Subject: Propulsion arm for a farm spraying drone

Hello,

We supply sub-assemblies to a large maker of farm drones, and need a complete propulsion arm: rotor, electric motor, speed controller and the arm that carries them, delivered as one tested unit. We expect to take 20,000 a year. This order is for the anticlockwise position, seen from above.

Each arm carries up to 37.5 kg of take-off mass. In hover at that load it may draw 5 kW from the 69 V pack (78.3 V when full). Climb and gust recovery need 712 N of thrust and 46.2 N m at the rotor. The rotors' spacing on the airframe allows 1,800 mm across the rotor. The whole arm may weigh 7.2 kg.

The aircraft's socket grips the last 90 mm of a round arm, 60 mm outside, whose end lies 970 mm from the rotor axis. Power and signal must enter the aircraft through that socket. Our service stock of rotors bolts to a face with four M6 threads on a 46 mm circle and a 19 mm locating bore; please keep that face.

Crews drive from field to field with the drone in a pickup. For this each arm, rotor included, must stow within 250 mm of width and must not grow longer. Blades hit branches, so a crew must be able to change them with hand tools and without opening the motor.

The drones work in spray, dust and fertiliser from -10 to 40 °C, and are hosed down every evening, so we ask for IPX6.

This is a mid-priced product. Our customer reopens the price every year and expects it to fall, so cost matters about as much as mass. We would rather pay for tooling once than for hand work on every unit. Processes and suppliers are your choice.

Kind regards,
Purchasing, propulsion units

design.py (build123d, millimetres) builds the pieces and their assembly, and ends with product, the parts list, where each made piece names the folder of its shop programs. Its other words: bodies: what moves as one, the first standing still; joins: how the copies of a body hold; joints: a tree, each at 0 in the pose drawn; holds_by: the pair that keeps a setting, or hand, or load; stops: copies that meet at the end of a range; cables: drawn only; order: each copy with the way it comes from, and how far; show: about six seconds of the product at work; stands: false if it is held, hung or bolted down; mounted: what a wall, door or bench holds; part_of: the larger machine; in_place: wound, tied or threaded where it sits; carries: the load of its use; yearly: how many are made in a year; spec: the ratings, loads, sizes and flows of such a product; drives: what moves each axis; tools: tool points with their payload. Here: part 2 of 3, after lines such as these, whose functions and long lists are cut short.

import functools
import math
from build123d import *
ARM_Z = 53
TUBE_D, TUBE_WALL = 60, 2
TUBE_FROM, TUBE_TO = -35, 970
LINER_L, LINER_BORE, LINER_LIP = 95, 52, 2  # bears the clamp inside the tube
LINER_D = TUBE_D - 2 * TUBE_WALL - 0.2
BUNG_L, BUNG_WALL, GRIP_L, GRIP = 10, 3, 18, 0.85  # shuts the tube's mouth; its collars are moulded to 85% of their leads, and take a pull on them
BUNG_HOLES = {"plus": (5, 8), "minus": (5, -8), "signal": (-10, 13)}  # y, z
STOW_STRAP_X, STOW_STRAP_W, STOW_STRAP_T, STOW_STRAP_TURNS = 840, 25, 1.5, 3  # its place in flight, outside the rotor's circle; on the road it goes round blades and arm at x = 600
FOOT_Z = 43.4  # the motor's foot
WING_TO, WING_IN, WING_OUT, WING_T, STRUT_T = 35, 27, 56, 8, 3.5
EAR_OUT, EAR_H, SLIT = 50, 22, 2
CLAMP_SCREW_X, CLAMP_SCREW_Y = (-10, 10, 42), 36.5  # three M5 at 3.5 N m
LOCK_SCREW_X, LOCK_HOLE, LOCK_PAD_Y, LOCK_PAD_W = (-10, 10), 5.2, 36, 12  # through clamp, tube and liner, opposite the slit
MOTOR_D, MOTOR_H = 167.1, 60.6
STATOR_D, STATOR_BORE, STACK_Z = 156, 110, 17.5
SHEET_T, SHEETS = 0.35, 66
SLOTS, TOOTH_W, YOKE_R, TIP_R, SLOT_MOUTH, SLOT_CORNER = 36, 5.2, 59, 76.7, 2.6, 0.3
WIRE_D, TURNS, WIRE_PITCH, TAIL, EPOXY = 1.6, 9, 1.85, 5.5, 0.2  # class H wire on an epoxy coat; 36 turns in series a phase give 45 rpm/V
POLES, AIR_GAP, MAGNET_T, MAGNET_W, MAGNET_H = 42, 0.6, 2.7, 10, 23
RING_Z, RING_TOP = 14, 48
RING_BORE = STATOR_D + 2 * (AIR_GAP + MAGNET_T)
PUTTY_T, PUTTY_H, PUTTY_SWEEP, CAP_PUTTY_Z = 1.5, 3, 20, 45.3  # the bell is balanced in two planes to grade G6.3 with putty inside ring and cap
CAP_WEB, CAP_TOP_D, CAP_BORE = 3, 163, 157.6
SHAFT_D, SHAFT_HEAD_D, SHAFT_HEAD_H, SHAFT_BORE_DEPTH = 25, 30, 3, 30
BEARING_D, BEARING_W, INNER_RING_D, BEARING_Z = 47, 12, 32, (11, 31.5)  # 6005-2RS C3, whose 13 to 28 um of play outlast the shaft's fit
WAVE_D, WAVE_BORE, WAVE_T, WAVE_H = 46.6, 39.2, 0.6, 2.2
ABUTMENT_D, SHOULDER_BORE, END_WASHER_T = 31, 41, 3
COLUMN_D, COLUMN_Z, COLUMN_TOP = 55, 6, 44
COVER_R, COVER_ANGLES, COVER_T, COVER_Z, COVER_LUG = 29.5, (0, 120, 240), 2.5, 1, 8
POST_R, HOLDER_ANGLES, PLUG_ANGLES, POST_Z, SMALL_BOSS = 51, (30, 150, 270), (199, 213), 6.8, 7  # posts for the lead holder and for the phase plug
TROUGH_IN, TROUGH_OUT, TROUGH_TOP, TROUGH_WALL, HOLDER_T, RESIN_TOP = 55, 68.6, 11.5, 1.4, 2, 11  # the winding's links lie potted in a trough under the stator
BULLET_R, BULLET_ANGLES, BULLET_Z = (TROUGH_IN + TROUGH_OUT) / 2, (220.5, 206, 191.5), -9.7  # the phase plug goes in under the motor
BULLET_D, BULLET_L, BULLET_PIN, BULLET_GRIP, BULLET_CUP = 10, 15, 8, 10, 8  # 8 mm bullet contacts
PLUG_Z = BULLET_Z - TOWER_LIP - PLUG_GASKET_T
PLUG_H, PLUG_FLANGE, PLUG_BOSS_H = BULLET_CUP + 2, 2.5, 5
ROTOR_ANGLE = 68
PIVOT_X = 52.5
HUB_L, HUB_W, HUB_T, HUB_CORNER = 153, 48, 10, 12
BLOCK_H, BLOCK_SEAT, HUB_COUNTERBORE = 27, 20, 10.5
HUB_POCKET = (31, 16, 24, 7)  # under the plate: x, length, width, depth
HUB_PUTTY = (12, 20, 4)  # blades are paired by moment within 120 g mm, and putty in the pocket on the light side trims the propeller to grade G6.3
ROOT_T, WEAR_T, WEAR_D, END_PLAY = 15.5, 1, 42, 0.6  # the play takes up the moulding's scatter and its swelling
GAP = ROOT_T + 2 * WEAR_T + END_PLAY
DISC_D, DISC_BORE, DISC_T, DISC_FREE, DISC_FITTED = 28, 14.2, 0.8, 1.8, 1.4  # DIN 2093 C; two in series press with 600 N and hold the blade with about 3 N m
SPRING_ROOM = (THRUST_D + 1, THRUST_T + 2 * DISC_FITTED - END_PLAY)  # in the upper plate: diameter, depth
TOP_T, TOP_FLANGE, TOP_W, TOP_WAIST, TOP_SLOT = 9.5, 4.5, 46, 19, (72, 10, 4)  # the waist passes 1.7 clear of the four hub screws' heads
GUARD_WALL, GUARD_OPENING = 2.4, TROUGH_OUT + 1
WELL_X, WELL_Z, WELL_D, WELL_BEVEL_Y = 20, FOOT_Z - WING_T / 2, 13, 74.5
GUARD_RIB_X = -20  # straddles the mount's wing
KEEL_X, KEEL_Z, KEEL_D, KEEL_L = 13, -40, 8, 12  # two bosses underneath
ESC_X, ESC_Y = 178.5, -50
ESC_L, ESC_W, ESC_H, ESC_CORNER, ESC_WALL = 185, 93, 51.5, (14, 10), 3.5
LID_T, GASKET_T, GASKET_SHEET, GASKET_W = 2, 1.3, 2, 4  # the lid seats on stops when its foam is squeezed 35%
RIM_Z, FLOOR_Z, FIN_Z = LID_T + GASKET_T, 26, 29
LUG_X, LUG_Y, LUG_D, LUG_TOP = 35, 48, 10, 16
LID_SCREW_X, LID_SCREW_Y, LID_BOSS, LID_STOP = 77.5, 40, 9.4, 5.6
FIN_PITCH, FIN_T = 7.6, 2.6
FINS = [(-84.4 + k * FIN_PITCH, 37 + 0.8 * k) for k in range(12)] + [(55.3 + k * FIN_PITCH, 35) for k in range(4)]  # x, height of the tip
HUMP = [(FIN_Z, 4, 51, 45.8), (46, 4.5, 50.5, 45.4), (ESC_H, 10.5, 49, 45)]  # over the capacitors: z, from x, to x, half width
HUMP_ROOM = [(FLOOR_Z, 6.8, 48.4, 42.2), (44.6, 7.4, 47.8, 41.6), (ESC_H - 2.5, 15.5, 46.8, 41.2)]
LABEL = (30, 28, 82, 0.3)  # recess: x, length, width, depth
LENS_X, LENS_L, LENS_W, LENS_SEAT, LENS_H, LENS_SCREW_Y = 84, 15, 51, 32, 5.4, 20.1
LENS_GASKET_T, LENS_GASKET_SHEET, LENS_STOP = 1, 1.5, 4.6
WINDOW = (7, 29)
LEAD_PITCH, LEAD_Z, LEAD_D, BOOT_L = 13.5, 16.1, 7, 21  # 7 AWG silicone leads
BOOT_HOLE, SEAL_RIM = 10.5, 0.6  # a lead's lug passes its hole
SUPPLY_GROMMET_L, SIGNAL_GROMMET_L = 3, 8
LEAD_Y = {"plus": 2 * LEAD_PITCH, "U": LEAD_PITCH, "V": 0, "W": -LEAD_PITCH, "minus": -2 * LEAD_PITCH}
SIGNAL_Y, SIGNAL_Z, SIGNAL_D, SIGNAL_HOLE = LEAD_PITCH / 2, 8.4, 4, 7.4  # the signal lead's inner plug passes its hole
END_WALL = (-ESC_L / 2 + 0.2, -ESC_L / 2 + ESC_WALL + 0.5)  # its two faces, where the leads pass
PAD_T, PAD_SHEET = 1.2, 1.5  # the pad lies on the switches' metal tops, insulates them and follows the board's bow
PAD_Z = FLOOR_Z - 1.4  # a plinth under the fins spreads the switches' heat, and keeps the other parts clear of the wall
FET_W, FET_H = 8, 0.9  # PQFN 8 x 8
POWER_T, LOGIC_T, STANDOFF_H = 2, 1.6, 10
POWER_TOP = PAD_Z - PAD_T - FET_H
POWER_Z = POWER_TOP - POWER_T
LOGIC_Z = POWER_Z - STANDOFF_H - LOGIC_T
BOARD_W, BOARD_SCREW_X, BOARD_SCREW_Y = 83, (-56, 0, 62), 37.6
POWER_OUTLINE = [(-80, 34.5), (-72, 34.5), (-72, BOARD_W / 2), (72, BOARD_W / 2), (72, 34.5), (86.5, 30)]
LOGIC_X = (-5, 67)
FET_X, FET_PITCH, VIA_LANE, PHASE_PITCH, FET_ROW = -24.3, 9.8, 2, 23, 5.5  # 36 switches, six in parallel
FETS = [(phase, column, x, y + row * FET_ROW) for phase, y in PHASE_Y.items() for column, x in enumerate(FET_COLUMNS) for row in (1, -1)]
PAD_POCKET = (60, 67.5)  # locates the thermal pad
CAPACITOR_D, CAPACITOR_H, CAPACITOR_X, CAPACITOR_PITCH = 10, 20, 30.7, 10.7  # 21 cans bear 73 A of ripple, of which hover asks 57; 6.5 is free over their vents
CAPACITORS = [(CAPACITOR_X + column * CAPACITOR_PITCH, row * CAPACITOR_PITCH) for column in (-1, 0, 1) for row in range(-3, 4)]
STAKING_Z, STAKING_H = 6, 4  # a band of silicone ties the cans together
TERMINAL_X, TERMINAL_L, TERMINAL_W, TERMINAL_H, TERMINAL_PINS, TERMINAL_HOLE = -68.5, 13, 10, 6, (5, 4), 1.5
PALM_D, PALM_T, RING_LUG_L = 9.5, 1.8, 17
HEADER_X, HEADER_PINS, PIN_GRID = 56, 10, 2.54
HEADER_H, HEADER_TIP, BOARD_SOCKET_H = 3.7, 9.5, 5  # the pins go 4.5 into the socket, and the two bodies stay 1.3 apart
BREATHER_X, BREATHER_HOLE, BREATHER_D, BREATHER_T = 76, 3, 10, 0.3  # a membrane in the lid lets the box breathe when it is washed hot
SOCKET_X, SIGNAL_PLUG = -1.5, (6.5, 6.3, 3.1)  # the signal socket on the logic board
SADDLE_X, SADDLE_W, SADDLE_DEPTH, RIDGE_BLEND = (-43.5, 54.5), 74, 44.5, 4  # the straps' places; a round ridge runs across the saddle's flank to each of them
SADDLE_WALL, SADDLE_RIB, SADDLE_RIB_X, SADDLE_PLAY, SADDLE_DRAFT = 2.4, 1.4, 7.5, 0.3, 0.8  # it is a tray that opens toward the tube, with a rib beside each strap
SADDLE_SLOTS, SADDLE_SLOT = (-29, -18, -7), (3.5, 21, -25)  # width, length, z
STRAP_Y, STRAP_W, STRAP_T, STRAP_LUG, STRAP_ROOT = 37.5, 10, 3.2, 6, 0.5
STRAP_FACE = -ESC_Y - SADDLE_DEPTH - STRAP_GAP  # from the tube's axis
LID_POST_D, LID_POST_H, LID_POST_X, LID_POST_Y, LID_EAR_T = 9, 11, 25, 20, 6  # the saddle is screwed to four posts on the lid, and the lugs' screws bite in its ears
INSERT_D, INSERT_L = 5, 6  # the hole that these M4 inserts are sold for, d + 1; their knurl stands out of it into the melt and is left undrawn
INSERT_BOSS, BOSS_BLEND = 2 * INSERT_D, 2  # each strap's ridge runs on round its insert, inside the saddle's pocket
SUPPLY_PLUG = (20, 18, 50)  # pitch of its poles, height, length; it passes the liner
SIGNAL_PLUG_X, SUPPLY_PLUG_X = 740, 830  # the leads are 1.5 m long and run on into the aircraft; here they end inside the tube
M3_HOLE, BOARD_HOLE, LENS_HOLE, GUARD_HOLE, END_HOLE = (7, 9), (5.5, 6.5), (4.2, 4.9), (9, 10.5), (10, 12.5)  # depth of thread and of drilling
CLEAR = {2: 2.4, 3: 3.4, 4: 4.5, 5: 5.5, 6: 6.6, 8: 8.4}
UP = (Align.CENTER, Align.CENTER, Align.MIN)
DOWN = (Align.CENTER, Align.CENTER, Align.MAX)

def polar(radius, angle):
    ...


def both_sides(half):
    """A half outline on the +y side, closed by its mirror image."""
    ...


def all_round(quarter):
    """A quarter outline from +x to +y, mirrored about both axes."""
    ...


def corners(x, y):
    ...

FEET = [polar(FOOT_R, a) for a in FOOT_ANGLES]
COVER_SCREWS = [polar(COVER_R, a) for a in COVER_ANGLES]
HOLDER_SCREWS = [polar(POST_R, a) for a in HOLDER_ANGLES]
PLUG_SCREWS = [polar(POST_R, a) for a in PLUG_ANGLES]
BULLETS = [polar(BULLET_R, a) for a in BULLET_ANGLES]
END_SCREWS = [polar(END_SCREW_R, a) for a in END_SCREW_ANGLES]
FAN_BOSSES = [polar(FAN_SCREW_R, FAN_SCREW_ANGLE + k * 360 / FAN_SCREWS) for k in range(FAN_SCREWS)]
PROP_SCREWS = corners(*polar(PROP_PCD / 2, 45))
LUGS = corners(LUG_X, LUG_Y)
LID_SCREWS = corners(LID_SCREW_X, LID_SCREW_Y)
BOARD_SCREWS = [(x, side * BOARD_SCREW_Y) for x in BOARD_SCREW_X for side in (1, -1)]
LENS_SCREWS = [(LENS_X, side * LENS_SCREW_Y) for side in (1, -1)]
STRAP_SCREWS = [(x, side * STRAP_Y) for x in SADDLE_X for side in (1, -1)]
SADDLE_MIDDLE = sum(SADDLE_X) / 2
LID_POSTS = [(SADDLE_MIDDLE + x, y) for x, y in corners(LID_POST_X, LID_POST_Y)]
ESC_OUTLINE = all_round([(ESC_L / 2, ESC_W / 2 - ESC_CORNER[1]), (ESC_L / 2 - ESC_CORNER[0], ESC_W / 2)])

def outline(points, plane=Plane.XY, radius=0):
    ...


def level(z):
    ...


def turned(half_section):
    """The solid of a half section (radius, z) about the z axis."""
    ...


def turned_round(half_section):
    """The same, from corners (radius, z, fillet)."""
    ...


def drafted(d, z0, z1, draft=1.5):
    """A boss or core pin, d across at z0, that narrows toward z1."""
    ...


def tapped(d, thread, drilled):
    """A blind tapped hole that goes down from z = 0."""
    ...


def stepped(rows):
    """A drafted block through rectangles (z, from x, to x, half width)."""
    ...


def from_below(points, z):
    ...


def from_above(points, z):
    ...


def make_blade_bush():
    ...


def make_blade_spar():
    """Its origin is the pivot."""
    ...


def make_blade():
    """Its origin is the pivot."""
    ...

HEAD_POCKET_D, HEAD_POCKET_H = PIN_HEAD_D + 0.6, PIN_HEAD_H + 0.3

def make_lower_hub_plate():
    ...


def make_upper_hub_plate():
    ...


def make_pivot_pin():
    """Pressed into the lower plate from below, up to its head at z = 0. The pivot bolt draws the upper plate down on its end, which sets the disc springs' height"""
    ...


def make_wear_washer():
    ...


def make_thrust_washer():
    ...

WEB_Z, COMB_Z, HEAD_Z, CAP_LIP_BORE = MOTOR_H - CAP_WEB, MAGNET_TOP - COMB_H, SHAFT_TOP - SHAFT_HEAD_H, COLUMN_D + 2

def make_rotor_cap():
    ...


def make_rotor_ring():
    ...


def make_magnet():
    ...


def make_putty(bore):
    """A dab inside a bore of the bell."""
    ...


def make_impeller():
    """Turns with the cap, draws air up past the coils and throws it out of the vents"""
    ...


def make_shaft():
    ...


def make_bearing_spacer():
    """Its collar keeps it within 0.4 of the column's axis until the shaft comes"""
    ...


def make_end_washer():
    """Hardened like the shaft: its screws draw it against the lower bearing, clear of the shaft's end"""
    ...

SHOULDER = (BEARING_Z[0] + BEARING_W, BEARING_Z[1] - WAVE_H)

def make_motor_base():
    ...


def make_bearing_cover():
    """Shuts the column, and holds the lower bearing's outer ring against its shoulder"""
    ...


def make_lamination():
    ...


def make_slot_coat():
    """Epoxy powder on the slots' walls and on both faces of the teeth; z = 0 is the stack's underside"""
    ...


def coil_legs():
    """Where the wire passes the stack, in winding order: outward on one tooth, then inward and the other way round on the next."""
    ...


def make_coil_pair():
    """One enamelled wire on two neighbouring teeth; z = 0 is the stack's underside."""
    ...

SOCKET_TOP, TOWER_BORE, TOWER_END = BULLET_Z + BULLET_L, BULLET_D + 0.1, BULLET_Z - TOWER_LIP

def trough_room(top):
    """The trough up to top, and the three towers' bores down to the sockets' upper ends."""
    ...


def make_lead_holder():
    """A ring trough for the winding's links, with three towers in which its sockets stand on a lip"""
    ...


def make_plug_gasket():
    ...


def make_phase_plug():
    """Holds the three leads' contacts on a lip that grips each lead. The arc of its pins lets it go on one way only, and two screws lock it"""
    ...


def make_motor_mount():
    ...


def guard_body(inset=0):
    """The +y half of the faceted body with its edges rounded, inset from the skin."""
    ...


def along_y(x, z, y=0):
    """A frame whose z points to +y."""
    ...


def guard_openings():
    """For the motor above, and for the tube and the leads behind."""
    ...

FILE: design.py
def guard_shell(head_x):
    """The +y half. The keel screw at head_x goes in from this side; the other one bites in this half."""
    with BuildPart() as fittings:
        with Locations(along_y(WELL_X, WELL_Z)):
            add(drafted(WELL_D + 4.2, 80, WING_OUT, 3))
        loft([outline([(GUARD_RIB_X - t, 29 - t), (GUARD_RIB_X + t, 29 - t), (GUARD_RIB_X + t, FOOT_Z + 3 + t), (GUARD_RIB_X - t, FOOT_Z + 3 + t)], Plane.XZ.offset(-y))
              for y, t in ((WING_OUT - 3, 0.6), (80, 0.9))])
        with Locations((GUARD_RIB_X, WING_OUT, WELL_Z)):
            Box(4, 10, WING_T + 0.3, align=(Align.CENTER, Align.MAX, Align.CENTER), mode=Mode.SUBTRACT)
        add(guard_body(GUARD_WALL / 2), mode=Mode.INTERSECT)
    with BuildPart() as guard:
        add(guard_body())
        add(guard_body(GUARD_WALL), mode=Mode.SUBTRACT)
        add(guard_openings(), mode=Mode.SUBTRACT)
        add(fittings.part)
        with Locations(along_y(WELL_X, WELL_Z)):
            add(drafted(WELL_D, 80, WING_OUT + GUARD_WALL, 3), mode=Mode.SUBTRACT)
            add(drafted(WELL_D - 0.8 + 2 * (80 - WELL_BEVEL_Y), 80, WELL_BEVEL_Y, 45), mode=Mode.SUBTRACT)
            Cylinder(CLEAR[4] / 2, 80, align=UP, mode=Mode.SUBTRACT)
        with Locations(along_y(head_x, KEEL_Z)):
            add(drafted(KEEL_D, 0, 4, 1))
            Cylinder(1.6, 4, align=UP, mode=Mode.SUBTRACT)
            add(drafted(7.2, 65, 4, 0.6), mode=Mode.SUBTRACT)
        with Locations(along_y(-head_x, KEEL_Z)):
            add(drafted(KEEL_D - 1, 0, KEEL_L, 1))
            add(drafted(2.45, 0, KEEL_L - 1.5, 0.6), mode=Mode.SUBTRACT)
    return guard.part


@functools.cache
def make_far_guard():
    return guard_shell(-KEEL_X)


@functools.cache
def make_near_guard():
    with BuildPart() as guard:
        add(mirror(guard_shell(KEEL_X), Plane.XZ, mode=Mode.PRIVATE))
    return guard.part


def make_arm_tube():
    """Roll-wrapped carbon tube, bought cut and drilled. It runs along its own z from the motor's end."""
    with BuildPart() as tube:
        add(turned([(TUBE_D / 2 - TUBE_WALL, 0), (TUBE_D / 2, 0), (TUBE_D / 2, TUBE_TO - TUBE_FROM), (TUBE_D / 2 - TUBE_WALL, TUBE_TO - TUBE_FROM)]))
        with Locations([Pos(0, 0, x - TUBE_FROM) * Rot(90, 0, 0) for x in LOCK_SCREW_X]):
            Cylinder(LOCK_HOLE / 2, TUBE_D, align=UP, mode=Mode.SUBTRACT)
    return tube.part


LINER_LIP_D = TUBE_D - 1


def make_tube_liner():
    with BuildPart() as liner:
        add(turned([(LINER_BORE / 2, -LINER_LIP), (LINER_LIP_D / 2, -LINER_LIP), (LINER_LIP_D / 2, 0), (LINER_D / 2, 0), (LINER_D / 2, LINER_L - 1), (LINER_D / 2 - 0.5, LINER_L), (LINER_BORE / 2, LINER_L)]))
        with Locations([Pos(0, 0, x - TUBE_FROM) * Rot(90, 0, 0) for x in LOCK_SCREW_X]):
            Cylinder(LOCK_HOLE / 2, TUBE_D, align=UP, mode=Mode.SUBTRACT)
    return liner.part


BUNG_GRIPS = [(-z, y, GRIP * (SIGNAL_D if name == "signal" else LEAD_D)) for name, (y, z) in BUNG_HOLES.items()]  # x, y, bore


def make_mouth_bung():
    """In the tube's frame; z = 0 lies on the liner's lip."""
    outer, back = LINER_BORE / 2 + 0.2, BUNG_WALL - 2
    with BuildPart() as bung:
        add(turned([(0, -2), (LINER_LIP_D / 2, -2), (LINER_LIP_D / 2, 0), (outer, 0), (outer, BUNG_L - 1), (outer - 0.8, BUNG_L), (outer - BUNG_WALL + 0.3, BUNG_L), (outer - BUNG_WALL, back), (0, back)]))
        for x, y, bore in BUNG_GRIPS:
            with Locations((x, y)):
                add(drafted(bore + 2 * BUNG_WALL + 0.4, 0, GRIP_L, 1))
                Hole(bore / 2)
    return bung.part


# ================================================================ speed controller

def esc_sketch(z=0, inset=0):
    with BuildSketch(level(z)) as plan:
        add(outline(ESC_OUTLINE, radius=6))
        if inset:
            offset(amount=-inset)
    return plan.sketch


def esc_room():
    with BuildPart() as room:
        extrude(esc_sketch(RIM_Z - 1, ESC_WALL), FLOOR_Z - RIM_Z + 1, taper=1.5)
        add(stepped(HUMP_ROOM))
    return room.part


def fin(x, tip, half):
    slim = FIN_T / 2 - (tip - FIN_Z) * math.tan(math.radians(1.5))
    return stepped([(FIN_Z, x - FIN_T / 2, x + FIN_T / 2, half), (tip - 4, x - slim - 0.1, x + slim + 0.1, half - 0.6), (tip, x - slim, x + slim, half - 5)])


@functools.cache
def controller_casting(stock=0.5):
    """Open toward -z, with stock on the lid's stops, on the board's bosses and under the switches."""
    corner_x, slope = ESC_L / 2 - ESC_CORNER[0], ESC_CORNER[1] / ESC_CORNER[0]
    with BuildPart() as housing:
        extrude(esc_sketch(RIM_Z), FIN_Z - RIM_Z, taper=1)
        add(stepped(HUMP))
        for x, tip in FINS:
            add(fin(x, tip, ESC_W / 2 - 1 - max(0, abs(x) + 2 - corner_x) * slope))
        add(stepped([(FIN_Z, LENS_X - LENS_L / 2 - 0.3, LENS_X + LENS_L / 2 + 0.3, LENS_W / 2 + 0.3), (LENS_SEAT, LENS_X - LENS_L / 2 - 0.2, LENS_X + LENS_L / 2 + 0.2, LENS_W / 2 + 0.2)]))
        add(stepped([(LENS_SEAT, LENS_X - LENS_L, LENS_X + LENS_L, LENS_W / 2 + 0.2), (ESC_H, LENS_X - LENS_L, LENS_X + LENS_L, LENS_W / 2 + 2)]) & Pos(LENS_X, 0, LENS_SEAT) * Box(LENS_L + 3, ESC_W, 10, align=UP, mode=Mode.PRIVATE), mode=Mode.SUBTRACT)
        with Locations(LUGS):
            add(drafted(LUG_D, RIM_Z, LUG_TOP, 1))
            add(drafted(8.8, ESC_H, LUG_TOP, 0.8), mode=Mode.SUBTRACT)
        add(esc_room(), mode=Mode.SUBTRACT)
        with Locations(LID_SCREWS):
            add(drafted(LID_BOSS, FLOOR_Z, RIM_Z, 1))
        with BuildSketch(level(RIM_Z)):  # the lid's stops
            with Locations(LUGS):
                Circle(LUG_D / 2)
            Rectangle(ESC_L, ESC_W + 0.2, mode=Mode.SUBTRACT)
            with Locations(LID_SCREWS):
                Circle(LID_STOP / 2)
        extrude(amount=-GASKET_T - stock, taper=2)
        with Locations(BOARD_SCREWS):
            add(drafted(6.5, FLOOR_Z, POWER_TOP - stock, 3))
            add(drafted(6, FIN_Z, FIN_Z + 2.5, 5))
        add(stepped([(z, FET_X - PAD_POCKET[0] / 2 - rim, FET_X + PAD_POCKET[0] / 2 + rim, PAD_POCKET[1] / 2 + rim) for z, rim in ((PAD_Z - stock, 0.8), (FLOOR_Z, 0.9))]))
        add(stepped([(FLOOR_Z - 1, LENS_X - WINDOW[0] / 2, LENS_X + WINDOW[0] / 2, WINDOW[1] / 2), (LENS_SEAT, LENS_X - WINDOW[0] / 2 + 0.4, LENS_X + WINDOW[0] / 2 - 0.4, WINDOW[1] / 2 - 0.4)]), mode=Mode.SUBTRACT)
        label_x, label_l, label_w, label_depth = LABEL
        with Locations((label_x, 0, ESC_H)):
            Box(label_l, label_w, 2 * label_depth, mode=Mode.SUBTRACT)
        loft([outline(both_sides([(x, y), (HUMP[1][1] - 0.2, y + 4)]), level(z)) for z, x, y in ((47, 7, 13), (ESC_H + 0.1, 14.5, 14))], mode=Mode.SUBTRACT)  # the scoop in the hump's edge
    return housing.part


def pad_sketch(play=0):
    with BuildSketch() as pad:
        RectangleRounded(PAD_POCKET[0] - play, PAD_POCKET[1] - play, 3.2)
    return pad.sketch


def make_controller_housing():
    with BuildPart() as housing:
        add(controller_casting())
        split(bisect_by=level(LID_T))
        with Locations(from_above(BOARD_SCREWS, POWER_TOP)):
            Cylinder(3.5, 1, align=DOWN, mode=Mode.SUBTRACT)
        extrude(Pos(FET_X, 0, PAD_Z) * pad_sketch(), -1, mode=Mode.SUBTRACT)
        with Locations(LUGS):
            Cylinder(CLEAR[4] / 2, LUG_TOP, align=UP, mode=Mode.SUBTRACT)
        with Locations(from_below(LID_SCREWS, LID_T)):
            add(tapped(3, *M3_HOLE), mode=Mode.SUBTRACT)
        with Locations(from_below(BOARD_SCREWS, POWER_TOP)):
            add(tapped(3, *BOARD_HOLE), mode=Mode.SUBTRACT)
        with Locations(from_above(LENS_SCREWS, LENS_SEAT)):
            add(tapped(2, *LENS_HOLE), mode=Mode.SUBTRACT)
        with BuildSketch(Plane.YZ.offset(-ESC_L / 2)):
            with Locations([(y, LEAD_Z) for y in LEAD_Y.values()]):
                Circle(BOOT_HOLE / 2)
            with Locations((SIGNAL_Y, SIGNAL_Z)):
                Circle(SIGNAL_HOLE / 2)
        extrude(amount=ESC_WALL + 2, mode=Mode.SUBTRACT)
    return housing.part


def lid_casting():
    post = LID_POST_D / 2
    with BuildPart() as lid:
        extrude(esc_sketch(LID_T), -LID_T, taper=1.5)
        with Locations(LUGS):
            add(drafted(LUG_D, LID_T, LID_T - LID_EAR_T, 8))
        with Locations(LID_POSTS):
            add(turned_round([(0, 1, 0), (post + 1.2, 1, 0), (post + 1.2, 0, 0), (post, 0, 1), (post - 0.4, -LID_POST_H, 0.6), (0, -LID_POST_H, 0)]))
            add(drafted(3.1, -LID_POST_H, -1, 1.5), mode=Mode.SUBTRACT)
        with Locations(LID_SCREWS):
            Hole(CLEAR[3] / 2)
        with Locations((BREATHER_X, 0)):
            Hole(BREATHER_HOLE / 2)
    return lid.part


def make_controller_lid():
    with BuildPart() as lid:
        add(lid_casting())
        with Locations(LUGS):
            Hole(4 / 2)
        with Locations(from_below(LID_POSTS, -LID_POST_H)):
            add(tapped(4, *GUARD_HOLE), mode=Mode.SUBTRACT)
    return lid.part


def make_lid_gasket():
    """It passes inside every screw."""
    with BuildPart() as gasket:
        with BuildSketch():
            add(esc_sketch())
            add(esc_sketch(inset=GASKET_W), mode=Mode.SUBTRACT)
            with Locations(LID_SCREWS):
                Circle(LID_STOP / 2 + 3)
                Circle(LID_STOP / 2, mode=Mode.SUBTRACT)
            with Locations(LUGS):
                Circle(CLEAR[4] / 2, mode=Mode.SUBTRACT)
        extrude(amount=GASKET_SHEET)
    return gasket.part


def make_thermal_pad():
    with BuildPart() as pad:
        extrude(pad_sketch(0.4), PAD_SHEET)
    return pad.part


def lens_sketch():
    return outline(all_round([(LENS_L / 2, LENS_W / 2 - 3), (LENS_L / 2 - 3, LENS_W / 2)]), radius=2)


def make_lens():
    with BuildPart() as lens:
        extrude(lens_sketch(), LENS_H, taper=2)
        fillet(lens.edges().group_by(Axis.Z)[-1], 1)
        extrude(outline(corners(WINDOW[0] / 2 + 1, WINDOW[1] / 2), radius=1.5), LENS_H - 2, taper=4, mode=Mode.SUBTRACT)
        with Locations([(0, y) for _, y in LENS_SCREWS]):
            add(drafted(LENS_STOP, 0, -LENS_GASKET_T, 3))
            add(drafted(5, LENS_H, 2, 4), mode=Mode.SUBTRACT)
            Hole(CLEAR[2] / 2)
    return lens.part


def make_lens_gasket():
    with BuildPart() as gasket:
        with BuildSketch():
            add(lens_sketch())
            RectangleRounded(*WINDOW, 1, mode=Mode.SUBTRACT)
            with Locations([(0, y) for _, y in LENS_SCREWS]):
                Circle(LENS_STOP / 2, mode=Mode.SUBTRACT)
        extrude(amount=LENS_GASKET_SHEET)
    return gasket.part


WALL_T = END_WALL[1] - END_WALL[0]


def lead_seal(lead, hole, length):
    """Squeezed 20% between a lead and its hole in the controller's wall, and held by a barb; z = 0 is the wall's outer face."""
    bore, neck, rim = lead / 2 - 0.2, hole / 2 + 0.25, hole / 2 + SEAL_RIM
    return turned([(bore, -WALL_T - 2), (neck - 0.35, -WALL_T - 2), (rim, -WALL_T - 0.5), (rim, -WALL_T), (neck, -WALL_T), (neck, 0), (rim, 0), (rim - 0.6, length), (bore, length)])


def make_lead_boot():
    return lead_seal(LEAD_D, BOOT_HOLE, BOOT_L)


def make_supply_grommet():
    return lead_seal(LEAD_D, BOOT_HOLE, SUPPLY_GROMMET_L)


def make_signal_grommet():
    return lead_seal(SIGNAL_D, SIGNAL_HOLE, SIGNAL_GROMMET_L)


def make_power_board():
    with BuildPart() as board:
        extrude(outline(both_sides(POWER_OUTLINE), radius=1), POWER_T)
        with Locations(BOARD_SCREWS):
            Hole(3.2 / 2)
        with Locations([(TERMINAL_X, y) for y in LEAD_Y.values()]), GridLocations(PIN_GRID, PIN_GRID, *TERMINAL_PINS):
            Hole(TERMINAL_HOLE / 2)
    return board.part


LOGIC_OUTLINE = both_sides([(x, BOARD_W / 2) for x in LOGIC_X])


def make_logic_board():
    with BuildPart() as board:
        extrude(outline(LOGIC_OUTLINE, radius=1), LOGIC_T)
        with Locations(BOARD_SCREWS[2:]):
            Hole(3.2 / 2)
    return board.part


def saddle_plan(z):
    """The saddle's outline at z: flat flanks that blend into a round ridge at each end."""
    less = (z + SADDLE_DEPTH) * math.tan(math.radians(SADDLE_DRAFT))
    x, ridge, flank = SADDLE_X[1] - SADDLE_MIDDLE, STRAP_W / 2 - less, SADDLE_W / 2 - less
    rise, share = flank + RIDGE_BLEND - STRAP_Y, ridge / (ridge + RIDGE_BLEND)
    run = math.sqrt((ridge + RIDGE_BLEND) ** 2 - rise**2)
    with BuildSketch(Plane((SADDLE_MIDDLE, 0, z))) as plan:
        with BuildLine():
            for i, j in corners(1, 1):
                touch = i * (x - run * share), j * (STRAP_Y + rise * share)
                ThreePointArc((i * (x + ridge), j * STRAP_Y), (i * x, j * (STRAP_Y + ridge)), touch)
                TangentArc((i * (x - run), j * flank), touch, tangent=(i, 0))
            for side in (1, -1):
                Line((side * (x + ridge), STRAP_Y), (side * (x + ridge), -STRAP_Y))
                Line((x - run, side * flank), (run - x, side * flank))
        make_face()
    return plan.sketch.face()


def strap_pockets(z):
    """The pocket under each strap at z. It passes round the bosses for the strap's inserts."""
    less = (z + SADDLE_DEPTH) * math.tan(math.radians(SADDLE_DRAFT))
    (left, right), end, side = SADDLE_X, STRAP_W / 2 - SADDLE_WALL + 0.5, SADDLE_W / 2 - SADDLE_WALL - less
    with BuildSketch(level(z)) as plan:
        for x0, x1 in ((left - end, left + SADDLE_RIB_X), (right - SADDLE_RIB_X, right + end)):
            add(outline(both_sides([(x1 - less, side), (x0 + less, side)])))
        with Locations(STRAP_SCREWS):
            Circle(INSERT_BOSS / 2 + less, mode=Mode.SUBTRACT)
        fillet(plan.vertices(), BOSS_BLEND - less)
    return plan.sketch.faces().sort_by(Axis.X)


def saddle_rooms():
    """A pocket under each strap, and a long one with the cups for the lid's posts. The four walls across bear on the tube."""
    (left, right), rib, floor = SADDLE_X, SADDLE_RIB_X + SADDLE_RIB, -SADDLE_PLAY - SADDLE_WALL
    side = SADDLE_W / 2 - SADDLE_WALL
    with BuildPart() as rooms:
        extrude(outline(both_sides([(right - rib, side), (left + rib, side)]), level(-SADDLE_DEPTH), SADDLE_WALL), SADDLE_DEPTH + floor, taper=SADDLE_DRAFT)
        for sections in zip(strap_pockets(-SADDLE_DEPTH), strap_pockets(floor)):
            loft(sections, ruled=True)
        with Locations(LID_POSTS):
            add(drafted(LID_POST_D + 0.5 + 2 * SADDLE_WALL, 0, -LID_POST_H - SADDLE_WALL, 2), mode=Mode.SUBTRACT)
        fillet(rooms.edges().group_by(Axis.Z)[-1], SADDLE_WALL / 2)
    return rooms.part


def saddle_slots():
    width, length, z = SADDLE_SLOT
    with BuildSketch() as slots:
        with Locations([(x, z) for x in SADDLE_SLOTS]):
            SlotOverall(length, width, rotation=90)
    return slots.sketch


def post_cup():
    """Takes a post of the lid with 0.25 of play, and its screw."""
    mouth, hole = LID_POST_D / 2 + 0.25, CLEAR[4] / 2
    return turned_round([(0, 0, 0), (mouth + 1.3, 0, 0), (mouth - 0.05, -1.3, 0), (mouth - 0.4, -LID_POST_H, 0.5), (hole, -LID_POST_H, 0), (hole, -LID_POST_H - SADDLE_WALL, 0), (0, -LID_POST_H - SADDLE_WALL, 0)])


@functools.cache
def make_saddle():
    """z = 0 lies on the controller's lid."""
    insert_end = INSERT_L - SADDLE_DEPTH
    with BuildPart() as saddle:
        loft([saddle_plan(-SADDLE_DEPTH), saddle_plan(-SADDLE_PLAY)], ruled=True)
        add(saddle_rooms(), mode=Mode.SUBTRACT)
        with Locations((0, 0, ESC_Y)):
            Cylinder(TUBE_D / 2, ESC_L, rotation=(0, 90, 0), mode=Mode.SUBTRACT)
        with Locations(LID_POSTS):
            add(post_cup(), mode=Mode.SUBTRACT)
        with Locations(STRAP_SCREWS):  # each ridge is cored out behind its insert
            add(turned([(0, 0), (2.6, 0), (2.2, insert_end), (INSERT_D / 2, insert_end), (INSERT_D / 2, -SADDLE_DEPTH), (0, -SADDLE_DEPTH)]), mode=Mode.SUBTRACT)
        for side in (1, -1):
            extrude(Plane.XZ.offset(side * (SADDLE_W / 2 - 5)) * saddle_slots(), side * 10, mode=Mode.SUBTRACT)
    return saddle.part


def strap_room(radius):
    """A half round about the tube's axis, with legs that flare toward the saddle."""
    flare, top = 4, STRAP_FACE + 1
    y, z = polar(radius, -flare)
    mouth = y + (top - z) * math.tan(math.radians(flare))
    with BuildSketch(Plane.YZ) as room:
        with BuildLine():
            ThreePointArc((-y, z), (0, -radius), (y, z))
            Polyline((y, z), (mouth, top), (-mouth, top), (-y, z))
        make_face()
    return room.sketch


def make_strap():
    """Goes round the far side of the tube, whose axis is its x axis."""
    outer = TUBE_D / 2 + STRAP_T
    with BuildPart() as strap:
        extrude(strap_room(outer), STRAP_W, both=True)
        add(stepped([(STRAP_FACE, -STRAP_W / 2, STRAP_W / 2, outer + 2), (-outer - 1, 0.7 - STRAP_W / 2, STRAP_W / 2 - 0.7, outer + 1)]), mode=Mode.INTERSECT)
        with BuildSketch(level(STRAP_FACE)):
            SlotCenterToCenter(2 * STRAP_Y, STRAP_W, rotation=90)
        extrude(amount=-STRAP_LUG, taper=1)
        extrude(strap_room(TUBE_D / 2), STRAP_W, both=True, mode=Mode.SUBTRACT)
        fillet(strap.edges().filter_by(Axis.X).filter_by(lambda edge: math.isclose(edge.center().Z, STRAP_FACE - STRAP_LUG, abs_tol=0.01)), STRAP_ROOT)
        with Locations((0, STRAP_Y), (0, -STRAP_Y)):
            add(drafted(CLEAR[4] + 0.6, STRAP_FACE, STRAP_FACE - STRAP_LUG, 3), mode=Mode.SUBTRACT)
    return strap.part


# ================================================================ bought parts

CAP_HEADS = {2: (3.8, 1.5), 4: (7, 3), 5: (8.5, 4), 6: (10, 5), 8: (13, 6)}  # ISO 4762: head, key
BUTTON_HEADS = {4: (7.6, 2.2, 2.5), 5: (9.5, 2.75, 3)}  # ISO 7380: head, height, key
WASHERS = {4: (4.3, 9, 0.8), 8: (8.4, 16, 1.6)}  # ISO 7089: bore, outside, thickness
LOCK_WASHERS = {4: (4.1, 7.6, 0.9), 5: (5.1, 9.2, 1.2), 8: (8.1, 12.7, 2)}  # DIN 127 B and DIN 7980


def screw(d, length, head, key, start=0):
    """head: its half section, from the bearing face up."""
    top = head[-1][1]
    with BuildPart() as body:
        add(turned([(0, -length), (0.4 * d, -length), (d / 2, -length + 0.1 * d), (d / 2, start), *head, (0, top)]))
        with BuildSketch(level(top)):
            if key:
                RegularPolygon(key / 2, 6, major_radius=False)
            else:
                Rectangle(d, d / 4)
                Rectangle(d / 4, d)
        extrude(amount=-0.55 * (top - start), mode=Mode.SUBTRACT)
    return body.part


def cap_screw(d, length):
    head, key = CAP_HEADS[d]
    return screw(d, length, [(head / 2, 0), (head / 2, 0.9 * d), (0.45 * head, d)], key)


def button_screw(d, length):
    head, high, key = BUTTON_HEADS[d]
    return screw(d, length, [(head / 2, 0), (head / 2, 0.15 * high), (0.42 * head, 0.55 * high), (0.22 * head, high)], key)


def pan_screw(d, length):
    return screw(d, length, [(0.94 * d, 0), (0.94 * d, 1.1), (0.6 * d, 2.4)], 0)


def fan_screw():
    return screw(4, 10, [(4.48, 0)], 2.5, -2.48)


def ring(bore, outside, high, z=0):
    return turned([(bore / 2, z), (outside / 2, z), (outside / 2, z + high), (bore / 2, z + high)])


def block(length, width, high):
    with BuildPart() as body:
        Box(length, width, high, align=UP)
    return body.part


def make_standoff():
    flats, stud, undercut = 5.5, 6, 0.75
    with BuildPart() as standoff:
        Cylinder(0.59 * flats, STANDOFF_H, align=UP)
        chamfer(standoff.edges().filter_by(GeomType.CIRCLE), 0.08 * flats)
        with BuildSketch():
            RegularPolygon(flats / 2, 6, major_radius=False, rotation=30)
        extrude(amount=STANDOFF_H, mode=Mode.INTERSECT)
        with Locations((0, 0, STANDOFF_H)):
            Cylinder(3 / 2, stud, align=DOWN, mode=Mode.SUBTRACT)
        Cylinder(2.35 / 2, undercut, align=DOWN)
        with Locations((0, 0, -undercut)):
            Cylinder(3 / 2, stud - undercut, align=DOWN)
        chamfer(standoff.edges().group_by(Axis.Z)[0], 0.3)
    return standoff.part


def make_wave_washer():
    lift = (WAVE_H - WAVE_T) / 2
    edges = [Edge.make_spline([(*polar(d / 2, a), lift + lift * math.cos(math.radians(3 * a))) for a in range(0, 360, 10)], periodic=True) for d in (WAVE_BORE, WAVE_D)]
    with BuildPart() as washer:
        extrude(Face.make_surface_from_curves(*edges), amount=WAVE_T, dir=(0, 0, 1))
    return washer.part


def make_terminal():
    with BuildPart() as terminal:
        Box(TERMINAL_L, TERMINAL_W, TERMINAL_H, align=UP)
        Hole(5 / 2)
    return terminal.part


def make_staking():
    with BuildPart() as band:
        with BuildSketch():
            with Locations((CAPACITOR_X, 0)):
                Rectangle(2 * CAPACITOR_PITCH, 6 * CAPACITOR_PITCH)
            with Locations(CAPACITORS):
                Circle(CAPACITOR_D / 2, mode=Mode.SUBTRACT)
        extrude(amount=STAKING_H)
    return band.part


def make_board_header():
    with BuildPart() as header:
        Box(2 * PIN_GRID, HEADER_PINS * PIN_GRID, HEADER_H, align=UP)
        with GridLocations(PIN_GRID, PIN_GRID, 2, HEADER_PINS):
            Box(0.64, 0.64, HEADER_TIP, align=UP)
    return header.part


def make_board_socket():
    with BuildPart() as socket:
        Box(2 * PIN_GRID, HEADER_PINS * PIN_GRID, BOARD_SOCKET_H, align=UP)
        with GridLocations(PIN_GRID, PIN_GRID, 2, HEADER_PINS):
            Box(0.7, 0.7, BOARD_SOCKET_H, align=UP, mode=Mode.SUBTRACT)
    return socket.part


def make_ring_lug():
    """The palm lies on z = 0, and the barrel points to -x."""
    with BuildPart() as lug:
        with BuildSketch():
            Circle(PALM_D / 2)
            Rectangle(9, 7, align=(Align.MAX, Align.CENTER))
            Circle(5.3 / 2, mode=Mode.SUBTRACT)
        extrude(amount=PALM_T)
        with Locations(Pos(-RING_LUG_L, 0, 3.4) * Rot(0, 90, 0)):
            add(turned([(2.4, 0), (3.4, 0), (3.4, 9.5), (0, 9.5), (0, 8), (2.4, 8)]))
    return lug.part


def make_signal_socket():
    """Its mouth faces -x."""
    with BuildPart() as socket:
        Box(5, 8.3, 4.3, align=UP)
        with Locations((-1, 0, 0.6)):
            Box(4, SIGNAL_PLUG[1] - 0.06, SIGNAL_PLUG[2], align=UP, mode=Mode.SUBTRACT)
    return socket.part


def make_disc_spring():
    """At its free height, hanging from its inner edge at z = 0."""
    return turned([(DISC_BORE / 2, 0), (DISC_D / 2, DISC_T - DISC_FREE), (DISC_D / 2, -DISC_FREE), (DISC_BORE / 2, -DISC_T)])


def make_phase_socket():
    """Its mouth is at z = 0; the winding is soldered into the cup at the other end."""
    outer, bore, floor = BULLET_D / 2, BULLET_PIN / 2, BULLET_GRIP + 0.5
    return turned([(bore, 0), (outer, 0), (outer, BULLET_L), (bore, BULLET_L), (bore, floor + 1), (0, floor + 1), (0, floor), (bore, floor)])


def make_phase_pin():
    """Its sprung pin stands on z = 0, and the lead is soldered into the cup below."""
    outer, pin, tip, cup = BULLET_D / 2, BULLET_PIN / 2 + 0.02, BULLET_Z - PLUG_Z + BULLET_GRIP, LEAD_D / 2
    return turned([(0, -1.5), (cup, -1.5), (cup, -BULLET_CUP), (outer, -BULLET_CUP), (outer, 0), (pin, 0), (pin, tip - 1), (pin - 0.7, tip), (0, tip)])

def make_supply_plug():
    """Two 8 mm contacts in one keyed shell; the leads come in at z = 0."""
    pitch, high, length = SUPPLY_PLUG
    with BuildPart() as plug:
        with BuildSketch():
            SlotCenterToCenter(pitch, high, rotation=90)
            with Locations((-high / 2, pitch / 4)):
                Rectangle(3, 3)
        extrude(amount=length)
        with Locations((0, pitch / 2), (0, -pitch / 2)):
            Cylinder(LEAD_D / 2, 12, align=UP, mode=Mode.SUBTRACT)
            with Locations((0, 0, length)):
                Cylinder(4, 18, align=DOWN, mode=Mode.SUBTRACT)
    return plug.part


# ================================================================ wiring

TUBE_BORE = TUBE_D - 2 * TUBE_WALL
SUPPLY_PLUG_Z = -math.sqrt(((TUBE_BORE - SUPPLY_PLUG[1]) / 2) ** 2 - (SUPPLY_PLUG[0] / 2) ** 2)
LEAD_ENDS = {"plus": (SUPPLY_PLUG_X, SUPPLY_PLUG[0] / 2, SUPPLY_PLUG_Z), "minus": (SUPPLY_PLUG_X, -SUPPLY_PLUG[0] / 2, SUPPLY_PLUG_Z), "signal": (SIGNAL_PLUG_X, 0, 4.5 - TUBE_BORE / 2)}
OUTWARD, INWARD, RISING, FALLING = (-1, 0, 0), (1, 0, 0), (0, 0, 1), (0, 0, -1)
JUMPER_LEAD_IN, LANE_PITCH, LINK_Z, LEAD_OUT_Z = 9, 1.7, 9.6, 7.8
LANES = [BULLET_R + k * LANE_PITCH for k in range(-2, 3)]


def cable(d, finish, way):
    """way: points about the arm's centre line, each with its direction."""
    return {"d": d, "finish": finish, "through": [["arm", [x, y, z + ARM_Z], list(direction)] for (x, y, z), direction in way]}


def from_terminal(name, straight_to):
    return [((x, ESC_Y - LEAD_Z, LEAD_Y[name]), OUTWARD) for x in (ESC_X + TERMINAL_X - RING_LUG_L + 6, straight_to)]


def to_bullet(k):
    return [((*BULLETS[k], FOOT_Z + PLUG_Z - below), RISING) for below in (PLUG_H, 2)]


def through_bung(name):
    return [((TUBE_FROM - LINER_LIP + along, *BUNG_HOLES[name]), INWARD) for along in (-3.5, GRIP_L + 2)]


def to_plug(name, beside):
    """Along the tube at beside (y, z), and down to the plug that lies in it."""
    x, y, z = LEAD_ENDS[name]
    return [((x - 400, *beside), INWARD), ((x - 50, *beside), INWARD), ((x, y, z), INWARD), ((x + 6, y, z), INWARD)]


def tail(pair, end):
    """Radius, angle and height of a coil pair's first (0) or last (-1) end."""
    leg = coil_legs()[end]
    return leg.length, math.degrees(math.atan2(leg.Y, leg.X)) + pair * 720 / SLOTS, STACK_Z - TAIL


def jumper(start, end, radius, height):
    """The wire in its lane of the trough, from a coil's end round to another, or down into a bullet socket."""
    turn = (end[1] - start[1] + 180) % 360 - 180
    way, run = math.copysign(1, turn), abs(turn) - 2 * JUMPER_LEAD_IN
    steps = max(1, round(run / 20))
    angles = [start[1] + way * (JUMPER_LEAD_IN + run * k / steps) for k in range(steps + 1)] if run > 4 else [start[1] + turn / 2]
    at = lambda r, angle, z: (*polar(r, angle), FOOT_Z + z)
    middle = [(at(radius, angle, height), (*polar(way, angle + 90), 0)) for angle in angles]
    return cable(WIRE_D, "copper", [(at(*start), FALLING), *middle, (at(*end), RISING if end[2] > height else FALLING)])


def winding():
    """Three sectors in parallel, each a star with two coil pairs a phase.
    The winder lays each of the nine paths as one wire, so only the three star points and the three sockets are soldered."""
    wires = []
    for first, lanes in zip(range(0, SLOTS // 2, 6), ((4, 0, 1), (4, 2, 3), (2, 3, 1))):
        wires += [jumper(tail(first + k, -1), tail(first + k + 3, -1), LANES[k + 2], LINK_Z) for k in range(3)]
        wires += [jumper(tail(first + k, 0), tail(first + k + 2, 0), LANES[0], LINK_Z) for k in (1, 3)]
        wires += [jumper(tail(first + k, 0), (BULLET_R, angle, SOCKET_TOP - 2), LANES[lane], LEAD_OUT_Z) for k, angle, lane in zip((0, 4, 2), BULLET_ANGLES, lanes)]
    return wires


def leads():
    boot_end = ESC_X + END_WALL[0] - BOOT_L - 1
    wall = ESC_X + END_WALL[0] - SIGNAL_GROMMET_L - 1
    signal_y = ESC_Y - SIGNAL_Z
    return [
        cable(LEAD_D, "black rubber", from_terminal("U", boot_end) + [((35, -56, 11), (-1, 0.3, -0.3)), ((-20, -44, -12), (-1, 0.2, 0.2))] + to_bullet(0)),
        cable(LEAD_D, "black rubber", from_terminal("V", boot_end) + [((38, -57, -2), (-1, 0.45, -0.25)), ((-25, -50, -17), (-1, 0.55, 0.2))] + to_bullet(1)),
        cable(LEAD_D, "black rubber", from_terminal("W", boot_end) + [((36, -55, -13), (-1, 0.55, 0.05)), ((-25, -35, -28), (-1, 0.45, -0.05))] + to_bullet(2)),
        cable(LEAD_D, "black rubber", from_terminal("plus", wall) + [((41, -60, 24), (-1, 0.2, -0.15)), ((-15, -65, 22), (-1, -0.25, 0.25)), ((-39, -68, 26), (-1, 0, 0.05)),
                                                                     ((-78, -33, 16), (-0.05, 1, -0.25))] + through_bung("plus") + [((60, 6, 2), (1, 0, -0.06))] + to_plug("plus", (11, -14))),
        cable(LEAD_D, "black rubber", from_terminal("minus", wall) + [((36, -48, -19), (-1, 0.55, -0.15)), ((4, -45, -28), (-1, -0.25, -0.15)), ((-53, -60, -20), (-1, 0.35, 0)),
                                                                      ((-75, -26, -15), (0.1, 1, 0.2))] + through_bung("minus") + [((60, -4, -10), (1, -0.05, 0))] + to_plug("minus", (-11, -14))),
        cable(SIGNAL_D, "black rubber", [((ESC_X + SOCKET_X - 5.5, ESC_Y - LOGIC_Z + 2.3, SIGNAL_Y), OUTWARD), ((ESC_X - 45, signal_y, SIGNAL_Y), OUTWARD), ((wall, signal_y, SIGNAL_Y), OUTWARD),
                                         ((40, -51, 2), (-1, 0.3, -0.3)), ((11, -45, -10), (-1, 0.1, -0.5)), ((-51, -52, -22), (-1, 0.1, 0.65)), ((-64, -31, 8), (0.5, 1, 0.6))]
              + through_bung("signal") + [((180, 0, 2), (1, 0, -0.15))] + to_plug("signal", (0, -22))),
    ]


if __name__ == "__main__":
    arm = Pos(0, 0, ARM_Z)
    tube = arm * Pos(TUBE_FROM, 0, 0) * Rot(0, 90, 0)
    motor = arm * Pos(0, 0, FOOT_Z)
    rotor = motor * Rot(0, 0, ROTOR_ANGLE)
    hub = rotor * Pos(0, 0, MOTOR_H)
    pivots = [hub * Rot(0, 0, turn) * Pos(PIVOT_X, 0, 0) for turn in (0, 180)]
    esc = arm * Pos(ESC_X, ESC_Y, 0) * Rot(90, 0, 0)
    flip = Rot(180, 0, 0)
    through_wall = lambda y, z: esc * Pos(END_WALL[0], y, z) * Rot(0, -90, 0)
    palm_z, bolt_z = POWER_Z - TERMINAL_H - PALM_T, HUB_T + GAP + TOP_T
    wells = [arm * Pos(WELL_X, side * (WING_OUT + GUARD_WALL), WELL_Z) * Rot(-90 * side, 0, 0) for side in (-1, 1)]
    on_lugs = [esc * Pos(TERMINAL_X, y, palm_z) * flip for y in LEAD_Y.values()]
    on_posts = [esc * place for place in from_below(LID_POSTS, -LID_POST_H - SADDLE_WALL)]
    on_straps = [esc * place for place in from_below(STRAP_SCREWS, ESC_Y + STRAP_FACE - STRAP_LUG)]
    over = lambda *washers: Pos(0, 0, sum(thick for _, _, thick in washers))

    blade, spar, bush = make_blade(), make_blade_spar(), make_blade_bush()
    pivot_pin, wear_washer, thrust_washer, disc_spring = make_pivot_pin(), make_wear_washer(), make_thrust_washer(), make_disc_spring()
    lamination, coil_pair, magnet, boot, strap = make_lamination(), make_coil_pair(), make_magnet(), make_lead_boot(), make_strap()
    inner_ring, outer_ring = ring(SHAFT_D, INNER_RING_D, BEARING_W), ring(INNER_RING_D, BEARING_D, BEARING_W)
    insert = ring(4, INSERT_D, INSERT_L, -INSERT_L)
    m3x6, m3x8, m4_washer = pan_screw(3, 6), pan_screw(3, 8), ring(*WASHERS[4])
    switch, capacitor, terminal, ring_lug, standoff = block(FET_W, FET_W, FET_H), turned([(0, 0), (CAPACITOR_D / 2, 0), (CAPACITOR_D / 2, CAPACITOR_H), (0, CAPACITOR_H)]), make_terminal(), make_ring_lug(), make_standoff()
    phase_socket, phase_pin, supply_grommet = make_phase_socket(), make_phase_pin(), make_supply_grommet()

    assembly = Compound(children=[
        tube * make_arm_tube(),  # Arm tube-1
        tube * ring(TUBE_D, TUBE_D + 2 * STOW_STRAP_TURNS * STOW_STRAP_T, STOW_STRAP_W, STOW_STRAP_X - TUBE_FROM - STOW_STRAP_W / 2),  # Stow strap-1
        tube * make_tube_liner(),  # Tube liner-1
        tube * Pos(0, 0, -LINER_LIP) * make_mouth_bung(),  # Mouth bung-1
        arm * make_motor_mount(),  # Motor mount-1
        *[arm * Pos(x, CLAMP_SCREW_Y, -EAR_H / 2) * flip * cap_screw(5, 20) for x in CLAMP_SCREW_X],  # Clamp screw
        *[arm * Pos(x, -LOCK_PAD_Y, 0) * Rot(90, 0, 0) * button_screw(5, 10) for x in LOCK_SCREW_X],  # Lock screw
        arm * make_near_guard(),  # Near guard-1
        arm * make_far_guard(),  # Far guard-1
        *[well * m4_washer for well in wells],  # Guard washer
        *[well * over(WASHERS[4]) * cap_screw(4, 10) for well in wells],  # Guard screw
        *[arm * Pos(-side * KEEL_X, side * 4, KEEL_Z) * Rot(-90 * side, 0, 0) * pan_screw(2.9, 13) for side in (-1, 1)],  # Keel screw
        motor * make_motor_base(),  # Motor base-1
        *[motor * place * cap_screw(6, 18) for place in from_below(FEET, -WING_T)],  # Motor screw
        *[motor * Pos(0, 0, STACK_Z + k * SHEET_T) * lamination for k in range(SHEETS)],  # Lamination
        motor * Pos(0, 0, STACK_Z) * make_slot_coat(),  # Slot coat-1
        *[motor * Pos(0, 0, STACK_Z) * Rot(0, 0, k * 720 / SLOTS) * coil_pair for k in range(SLOTS // 2)],  # Coil pair
        motor * make_lead_holder(),  # Lead holder-1
        *[motor * place * m3x8 for place in from_below(HOLDER_SCREWS, POST_Z - HOLDER_T)],  # Holder screw
        *[motor * place * phase_socket for place in from_above(BULLETS, BULLET_Z)],  # Phase socket
        motor * trough_room(RESIN_TOP),  # Potting resin-1
        motor * make_phase_plug(),  # Phase plug-1
        *[motor * place * phase_pin for place in from_above(BULLETS, PLUG_Z)],  # Phase pin
        motor * Pos(0, 0, PLUG_Z) * make_plug_gasket(),  # Plug gasket-1
        *[motor * place * pan_screw(3, 30) for place in from_below(PLUG_SCREWS, PLUG_Z - PLUG_BOSS_H)],  # Plug screw
        *[motor * Pos(0, 0, z) * outer_ring for z in BEARING_Z],  # Bearing outer ring
        *[rotor * Pos(0, 0, z) * inner_ring for z in BEARING_Z],  # Bearing inner ring
        motor * Pos(0, 0, SHOULDER[1]) * make_wave_washer(),  # Wave washer-1
        motor * make_bearing_cover(),  # Bearing cover-1
        *[motor * place * m3x8 for place in from_below(COVER_SCREWS, COLUMN_Z - COVER_T)],  # Cover screw
        rotor * make_shaft(),  # Shaft-1
        rotor * Pos(0, 0, SHOULDER[0]) * make_bearing_spacer(),  # Bearing spacer-1
        rotor * Pos(0, 0, BEARING_Z[0] - END_WASHER_T) * make_end_washer(),  # End washer-1
        *[rotor * place * cap_screw(4, 12) for place in from_below(END_SCREWS, BEARING_Z[0] - END_WASHER_T)],  # End screw
        rotor * make_rotor_cap(),  # Rotor cap-1
        rotor * make_rotor_ring(),  # Rotor ring-1
        *[rotor * Pos(0, 0, STACK_Z) * Rot(0, 0, k * 360 / POLES) * magnet for k in range(POLES)],  # Magnet
        rotor * Pos(0, 0, RING_Z + 0.2) * make_putty(RING_BORE),  # Ring putty-1
        rotor * Pos(0, 0, CAP_PUTTY_Z) * make_putty(CAP_BORE),  # Cap putty-1
        rotor * make_impeller(),  # Impeller-1
        *[rotor * place * insert for place in from_above(FAN_BOSSES, WEB_Z)],  # Impeller insert
        *[rotor * place * fan_screw() for place in from_above(FAN_BOSSES, MOTOR_H)],  # Impeller screw
        hub * make_lower_hub_plate(),  # Lower hub plate-1
        hub * Pos(0, 0, HUB_T + GAP) * make_upper_hub_plate(),  # Upper hub plate-1
        *[hub * place * cap_screw(6, 30) for place in from_above(PROP_SCREWS, BLOCK_SEAT)],  # Hub screw
        *[pivot * Pos(0, 0, HUB_T + WEAR_T + ROOT_T / 2) * blade for pivot in pivots],  # Blade
        *[pivot * Pos(0, 0, HUB_T + WEAR_T + ROOT_T / 2) * spar for pivot in pivots],  # Blade spar
        *[pivot * Pos(0, 0, HUB_T + WEAR_T + ROOT_T / 2) * bush for pivot in pivots],  # Blade bush
        *[pivot * Pos(0, 0, HEAD_POCKET_H) * pivot_pin for pivot in pivots],  # Pivot pin
        *[pivot * Pos(0, 0, z) * wear_washer for z in (HUB_T, HUB_T + WEAR_T + ROOT_T) for pivot in pivots],  # Wear washer
        *[pivot * Pos(0, 0, HUB_T + GAP - END_PLAY) * thrust_washer for pivot in pivots],  # Thrust washer
        *[pivot * Pos(0, 0, HUB_T + GAP + SPRING_ROOM[1] - DISC_FITTED) * Rot(turn, 0, 0) * disc_spring for turn in (0, 180) for pivot in pivots],  # Disc spring
        hub * Pos(HUB_POCKET[0], 0, HUB_POCKET[3]) * flip * block(*HUB_PUTTY),  # Hub putty-1
        *[pivot * Pos(0, 0, bolt_z) * ring(*WASHERS[8]) for pivot in pivots],  # Pivot washer
        *[pivot * Pos(0, 0, bolt_z) * over(WASHERS[8]) * ring(*LOCK_WASHERS[8]) for pivot in pivots],  # Spring washer
        *[pivot * Pos(0, 0, bolt_z) * over(WASHERS[8], LOCK_WASHERS[8]) * cap_screw(8, 20) for pivot in pivots],  # Pivot bolt
        esc * make_controller_housing(),  # Controller housing-1
        esc * make_controller_lid(),  # Controller lid-1
        esc * Pos(BREATHER_X, 0, LID_T) * turned([(0, 0), (BREATHER_D / 2, 0), (BREATHER_D / 2, BREATHER_T), (0, BREATHER_T)]),  # Breather-1
        esc * Pos(0, 0, LID_T) * make_lid_gasket(),  # Lid gasket-1
        *[esc * place * m3x8 for place in from_below(LID_SCREWS, 0)],  # Lid screw
        esc * Pos(LENS_X, 0, LENS_SEAT + LENS_GASKET_T) * make_lens(),  # Lamp lens-1
        esc * Pos(LENS_X, 0, LENS_SEAT) * make_lens_gasket(),  # Lens gasket-1
        *[esc * place * cap_screw(2, 6) for place in from_above(LENS_SCREWS, LENS_SEAT + LENS_GASKET_T + 2)],  # Lens screw
        through_wall(LEAD_Y["U"], LEAD_Z) * boot,  # Orange boot-1
        through_wall(LEAD_Y["V"], LEAD_Z) * boot,  # Yellow boot-1
        through_wall(LEAD_Y["W"], LEAD_Z) * boot,  # Blue boot-1
        *[through_wall(LEAD_Y[pole], LEAD_Z) * supply_grommet for pole in ("plus", "minus")],  # Supply grommet
        through_wall(SIGNAL_Y, SIGNAL_Z) * make_signal_grommet(),  # Signal grommet-1
        esc * Pos(FET_X, 0, PAD_Z - PAD_SHEET) * make_thermal_pad(),  # Thermal pad-1
        esc * Pos(0, 0, POWER_Z) * make_power_board(),  # Power board-1
        *[esc * Pos(x, y, POWER_TOP) * switch for _, _, x, y in FETS],  # MOSFET
        *[esc * place * capacitor for place in from_above(CAPACITORS, POWER_TOP)],  # Bus capacitor
        esc * Pos(0, 0, POWER_TOP + STAKING_Z) * make_staking(),  # Staking-1
        *[esc * Pos(TERMINAL_X, y, POWER_Z) * flip * terminal for y in LEAD_Y.values()],  # Screw terminal
        *[esc * Pos(TERMINAL_X, y, palm_z) * ring_lug for y in LEAD_Y.values()],  # Ring lug
        *[place * ring(*LOCK_WASHERS[5]) for place in on_lugs],  # Terminal washer
        *[place * over(LOCK_WASHERS[5]) * button_screw(5, 8) for place in on_lugs],  # Terminal screw
        *[esc * place * m3x6 for place in from_below(BOARD_SCREWS[:2], POWER_Z) + from_below(BOARD_SCREWS[2:], LOGIC_Z)],  # Board screw
        *[esc * place * standoff for place in from_below(BOARD_SCREWS[2:], POWER_Z)],  # Standoff
        esc * Pos(0, 0, LOGIC_Z) * make_logic_board(),  # Logic board-1
        esc * Pos(HEADER_X, 0, POWER_Z) * flip * make_board_header(),  # Board header-1
        esc * Pos(HEADER_X, 0, LOGIC_Z + LOGIC_T) * make_board_socket(),  # Board socket-1
        esc * Pos(SOCKET_X, SIGNAL_Y, LOGIC_Z) * flip * make_signal_socket(),  # Signal socket-1
        esc * Pos(SOCKET_X + 1 - SIGNAL_PLUG[0] / 2, SIGNAL_Y, LOGIC_Z - 0.6) * flip * block(*SIGNAL_PLUG),  # Signal lead plug-1
        *[esc * place * cap_screw(4, 20) for place in from_above(LUGS, LUG_TOP)],  # Controller screw
        esc * make_saddle(),  # Saddle-1
        *[place * m4_washer for place in on_posts],  # Saddle washer
        *[place * over(WASHERS[4]) * cap_screw(4, 10) for place in on_posts],  # Saddle screw
        *[esc * Pos(x, 0, ESC_Y) * strap for x in SADDLE_X],  # Strap
        *[esc * place * insert for place in from_below(STRAP_SCREWS, -SADDLE_DEPTH)],  # Strap insert
        *[place * ring(*LOCK_WASHERS[4]) for place in on_straps],  # Strap washer
        *[place * over(LOCK_WASHERS[4]) * button_screw(4, 14) for place in on_straps],  # Strap screw
        arm * Pos(SUPPLY_PLUG_X, 0, SUPPLY_PLUG_Z) * Rot(0, 90, 0) * make_supply_plug(),  # Supply plug-1
        arm * Pos(LEAD_ENDS["signal"]) * Rot(0, 90, 0) * turned([(2, 0), (3.5, 0), (4.5, 6), (4.5, 28), (3, 28), (3, 20), (0, 20), (0, 8), (2, 8)]),  # Signal plug-1
    ])


def copies(name, count, first=1):
    return [f"{name}-{k}" for k in range(first, first + count)]


def put(names, way, travel=30):
    return {"put": [names] if isinstance(names, str) else names, "from": list(way), "travel": travel}


def poured(name):
    return {"put": [name], "in_place": "poured"}


def made(folder, material, finish, **more):
    return {"folder": folder, "material": material, "finish": finish, **more}


def bought(name, finish, material=None, grams=None, **more):
    return {"bought": name, "finish": finish, **({"material": material, "grams": grams} if material else {}), **more}


def thread(d, pitch, start, end, male=False):
    return {"male": male, "d": d, "pitch": pitch, "from": list(start), "to": list(end)}


NYLON, DIE_CAST, WROUGHT = "PA6-GF30", "aluminium A380", "aluminium 6061-T6"
BLACK_METAL, ANODISED, BLACK_PLASTIC = "#1d1d1f paint", "#1d1d1f anodised", "#262628 plastic"
PUTTY = "two-part epoxy balancing putty"
STAINLESS, PLATED, DARK_STEEL = "stainless steel", "zinc steel", "blackened steel"
ABOVE, BELOW, NEAR, FAR = (0, 0, 1), (0, 0, -1), (0, -1, 0), (0, 1, 0)
SHEET_COPIES, COIL_COPIES, MAGNET_COPIES, FET_COPIES = copies("Lamination", SHEETS), copies("Coil pair", SLOTS // 2), copies("Magnet", POLES), copies("MOSFET", len(FETS))
BOOTS = ["Orange boot-1", "Yellow boot-1", "Blue boot-1", *copies("Supply grommet", 2), "Signal grommet-1"]
ON_POWER_BOARD = [*FET_COPIES, *copies("Bus capacitor", len(CAPACITORS)), *copies("Screw terminal", 5), "Board header-1"]
PROPELLER_Z = ARM_Z + FOOT_Z + MOTOR_H

product = {
    "name": "Heavy-lift drone propulsion arm",
    "yearly": 20000,
    "part_of": "agricultural multirotor",
    "stands": False,
    "mounted": ["Arm tube-1"],
    "pieces": {
        "Blade": made("blade", NYLON, "#303032 plastic"),
        "Lower hub plate": made("lower_hub_plate", WROUGHT, ANODISED),
        "Upper hub plate": made("upper_hub_plate", WROUGHT, ANODISED),
        "Pivot pin": made("pivot_pin", "stainless steel 303", STAINLESS),
        "Blade spar": made("blade_spar", NYLON, "#303032 plastic"),
        "Blade bush": made("blade_bush", "phosphor bronze", "bronze"),
        "Wear washer": made("wear_washer", "acetal (POM)", "black plastic"),
        "Thrust washer": made("thrust_washer", "stainless spring steel 301", STAINLESS),
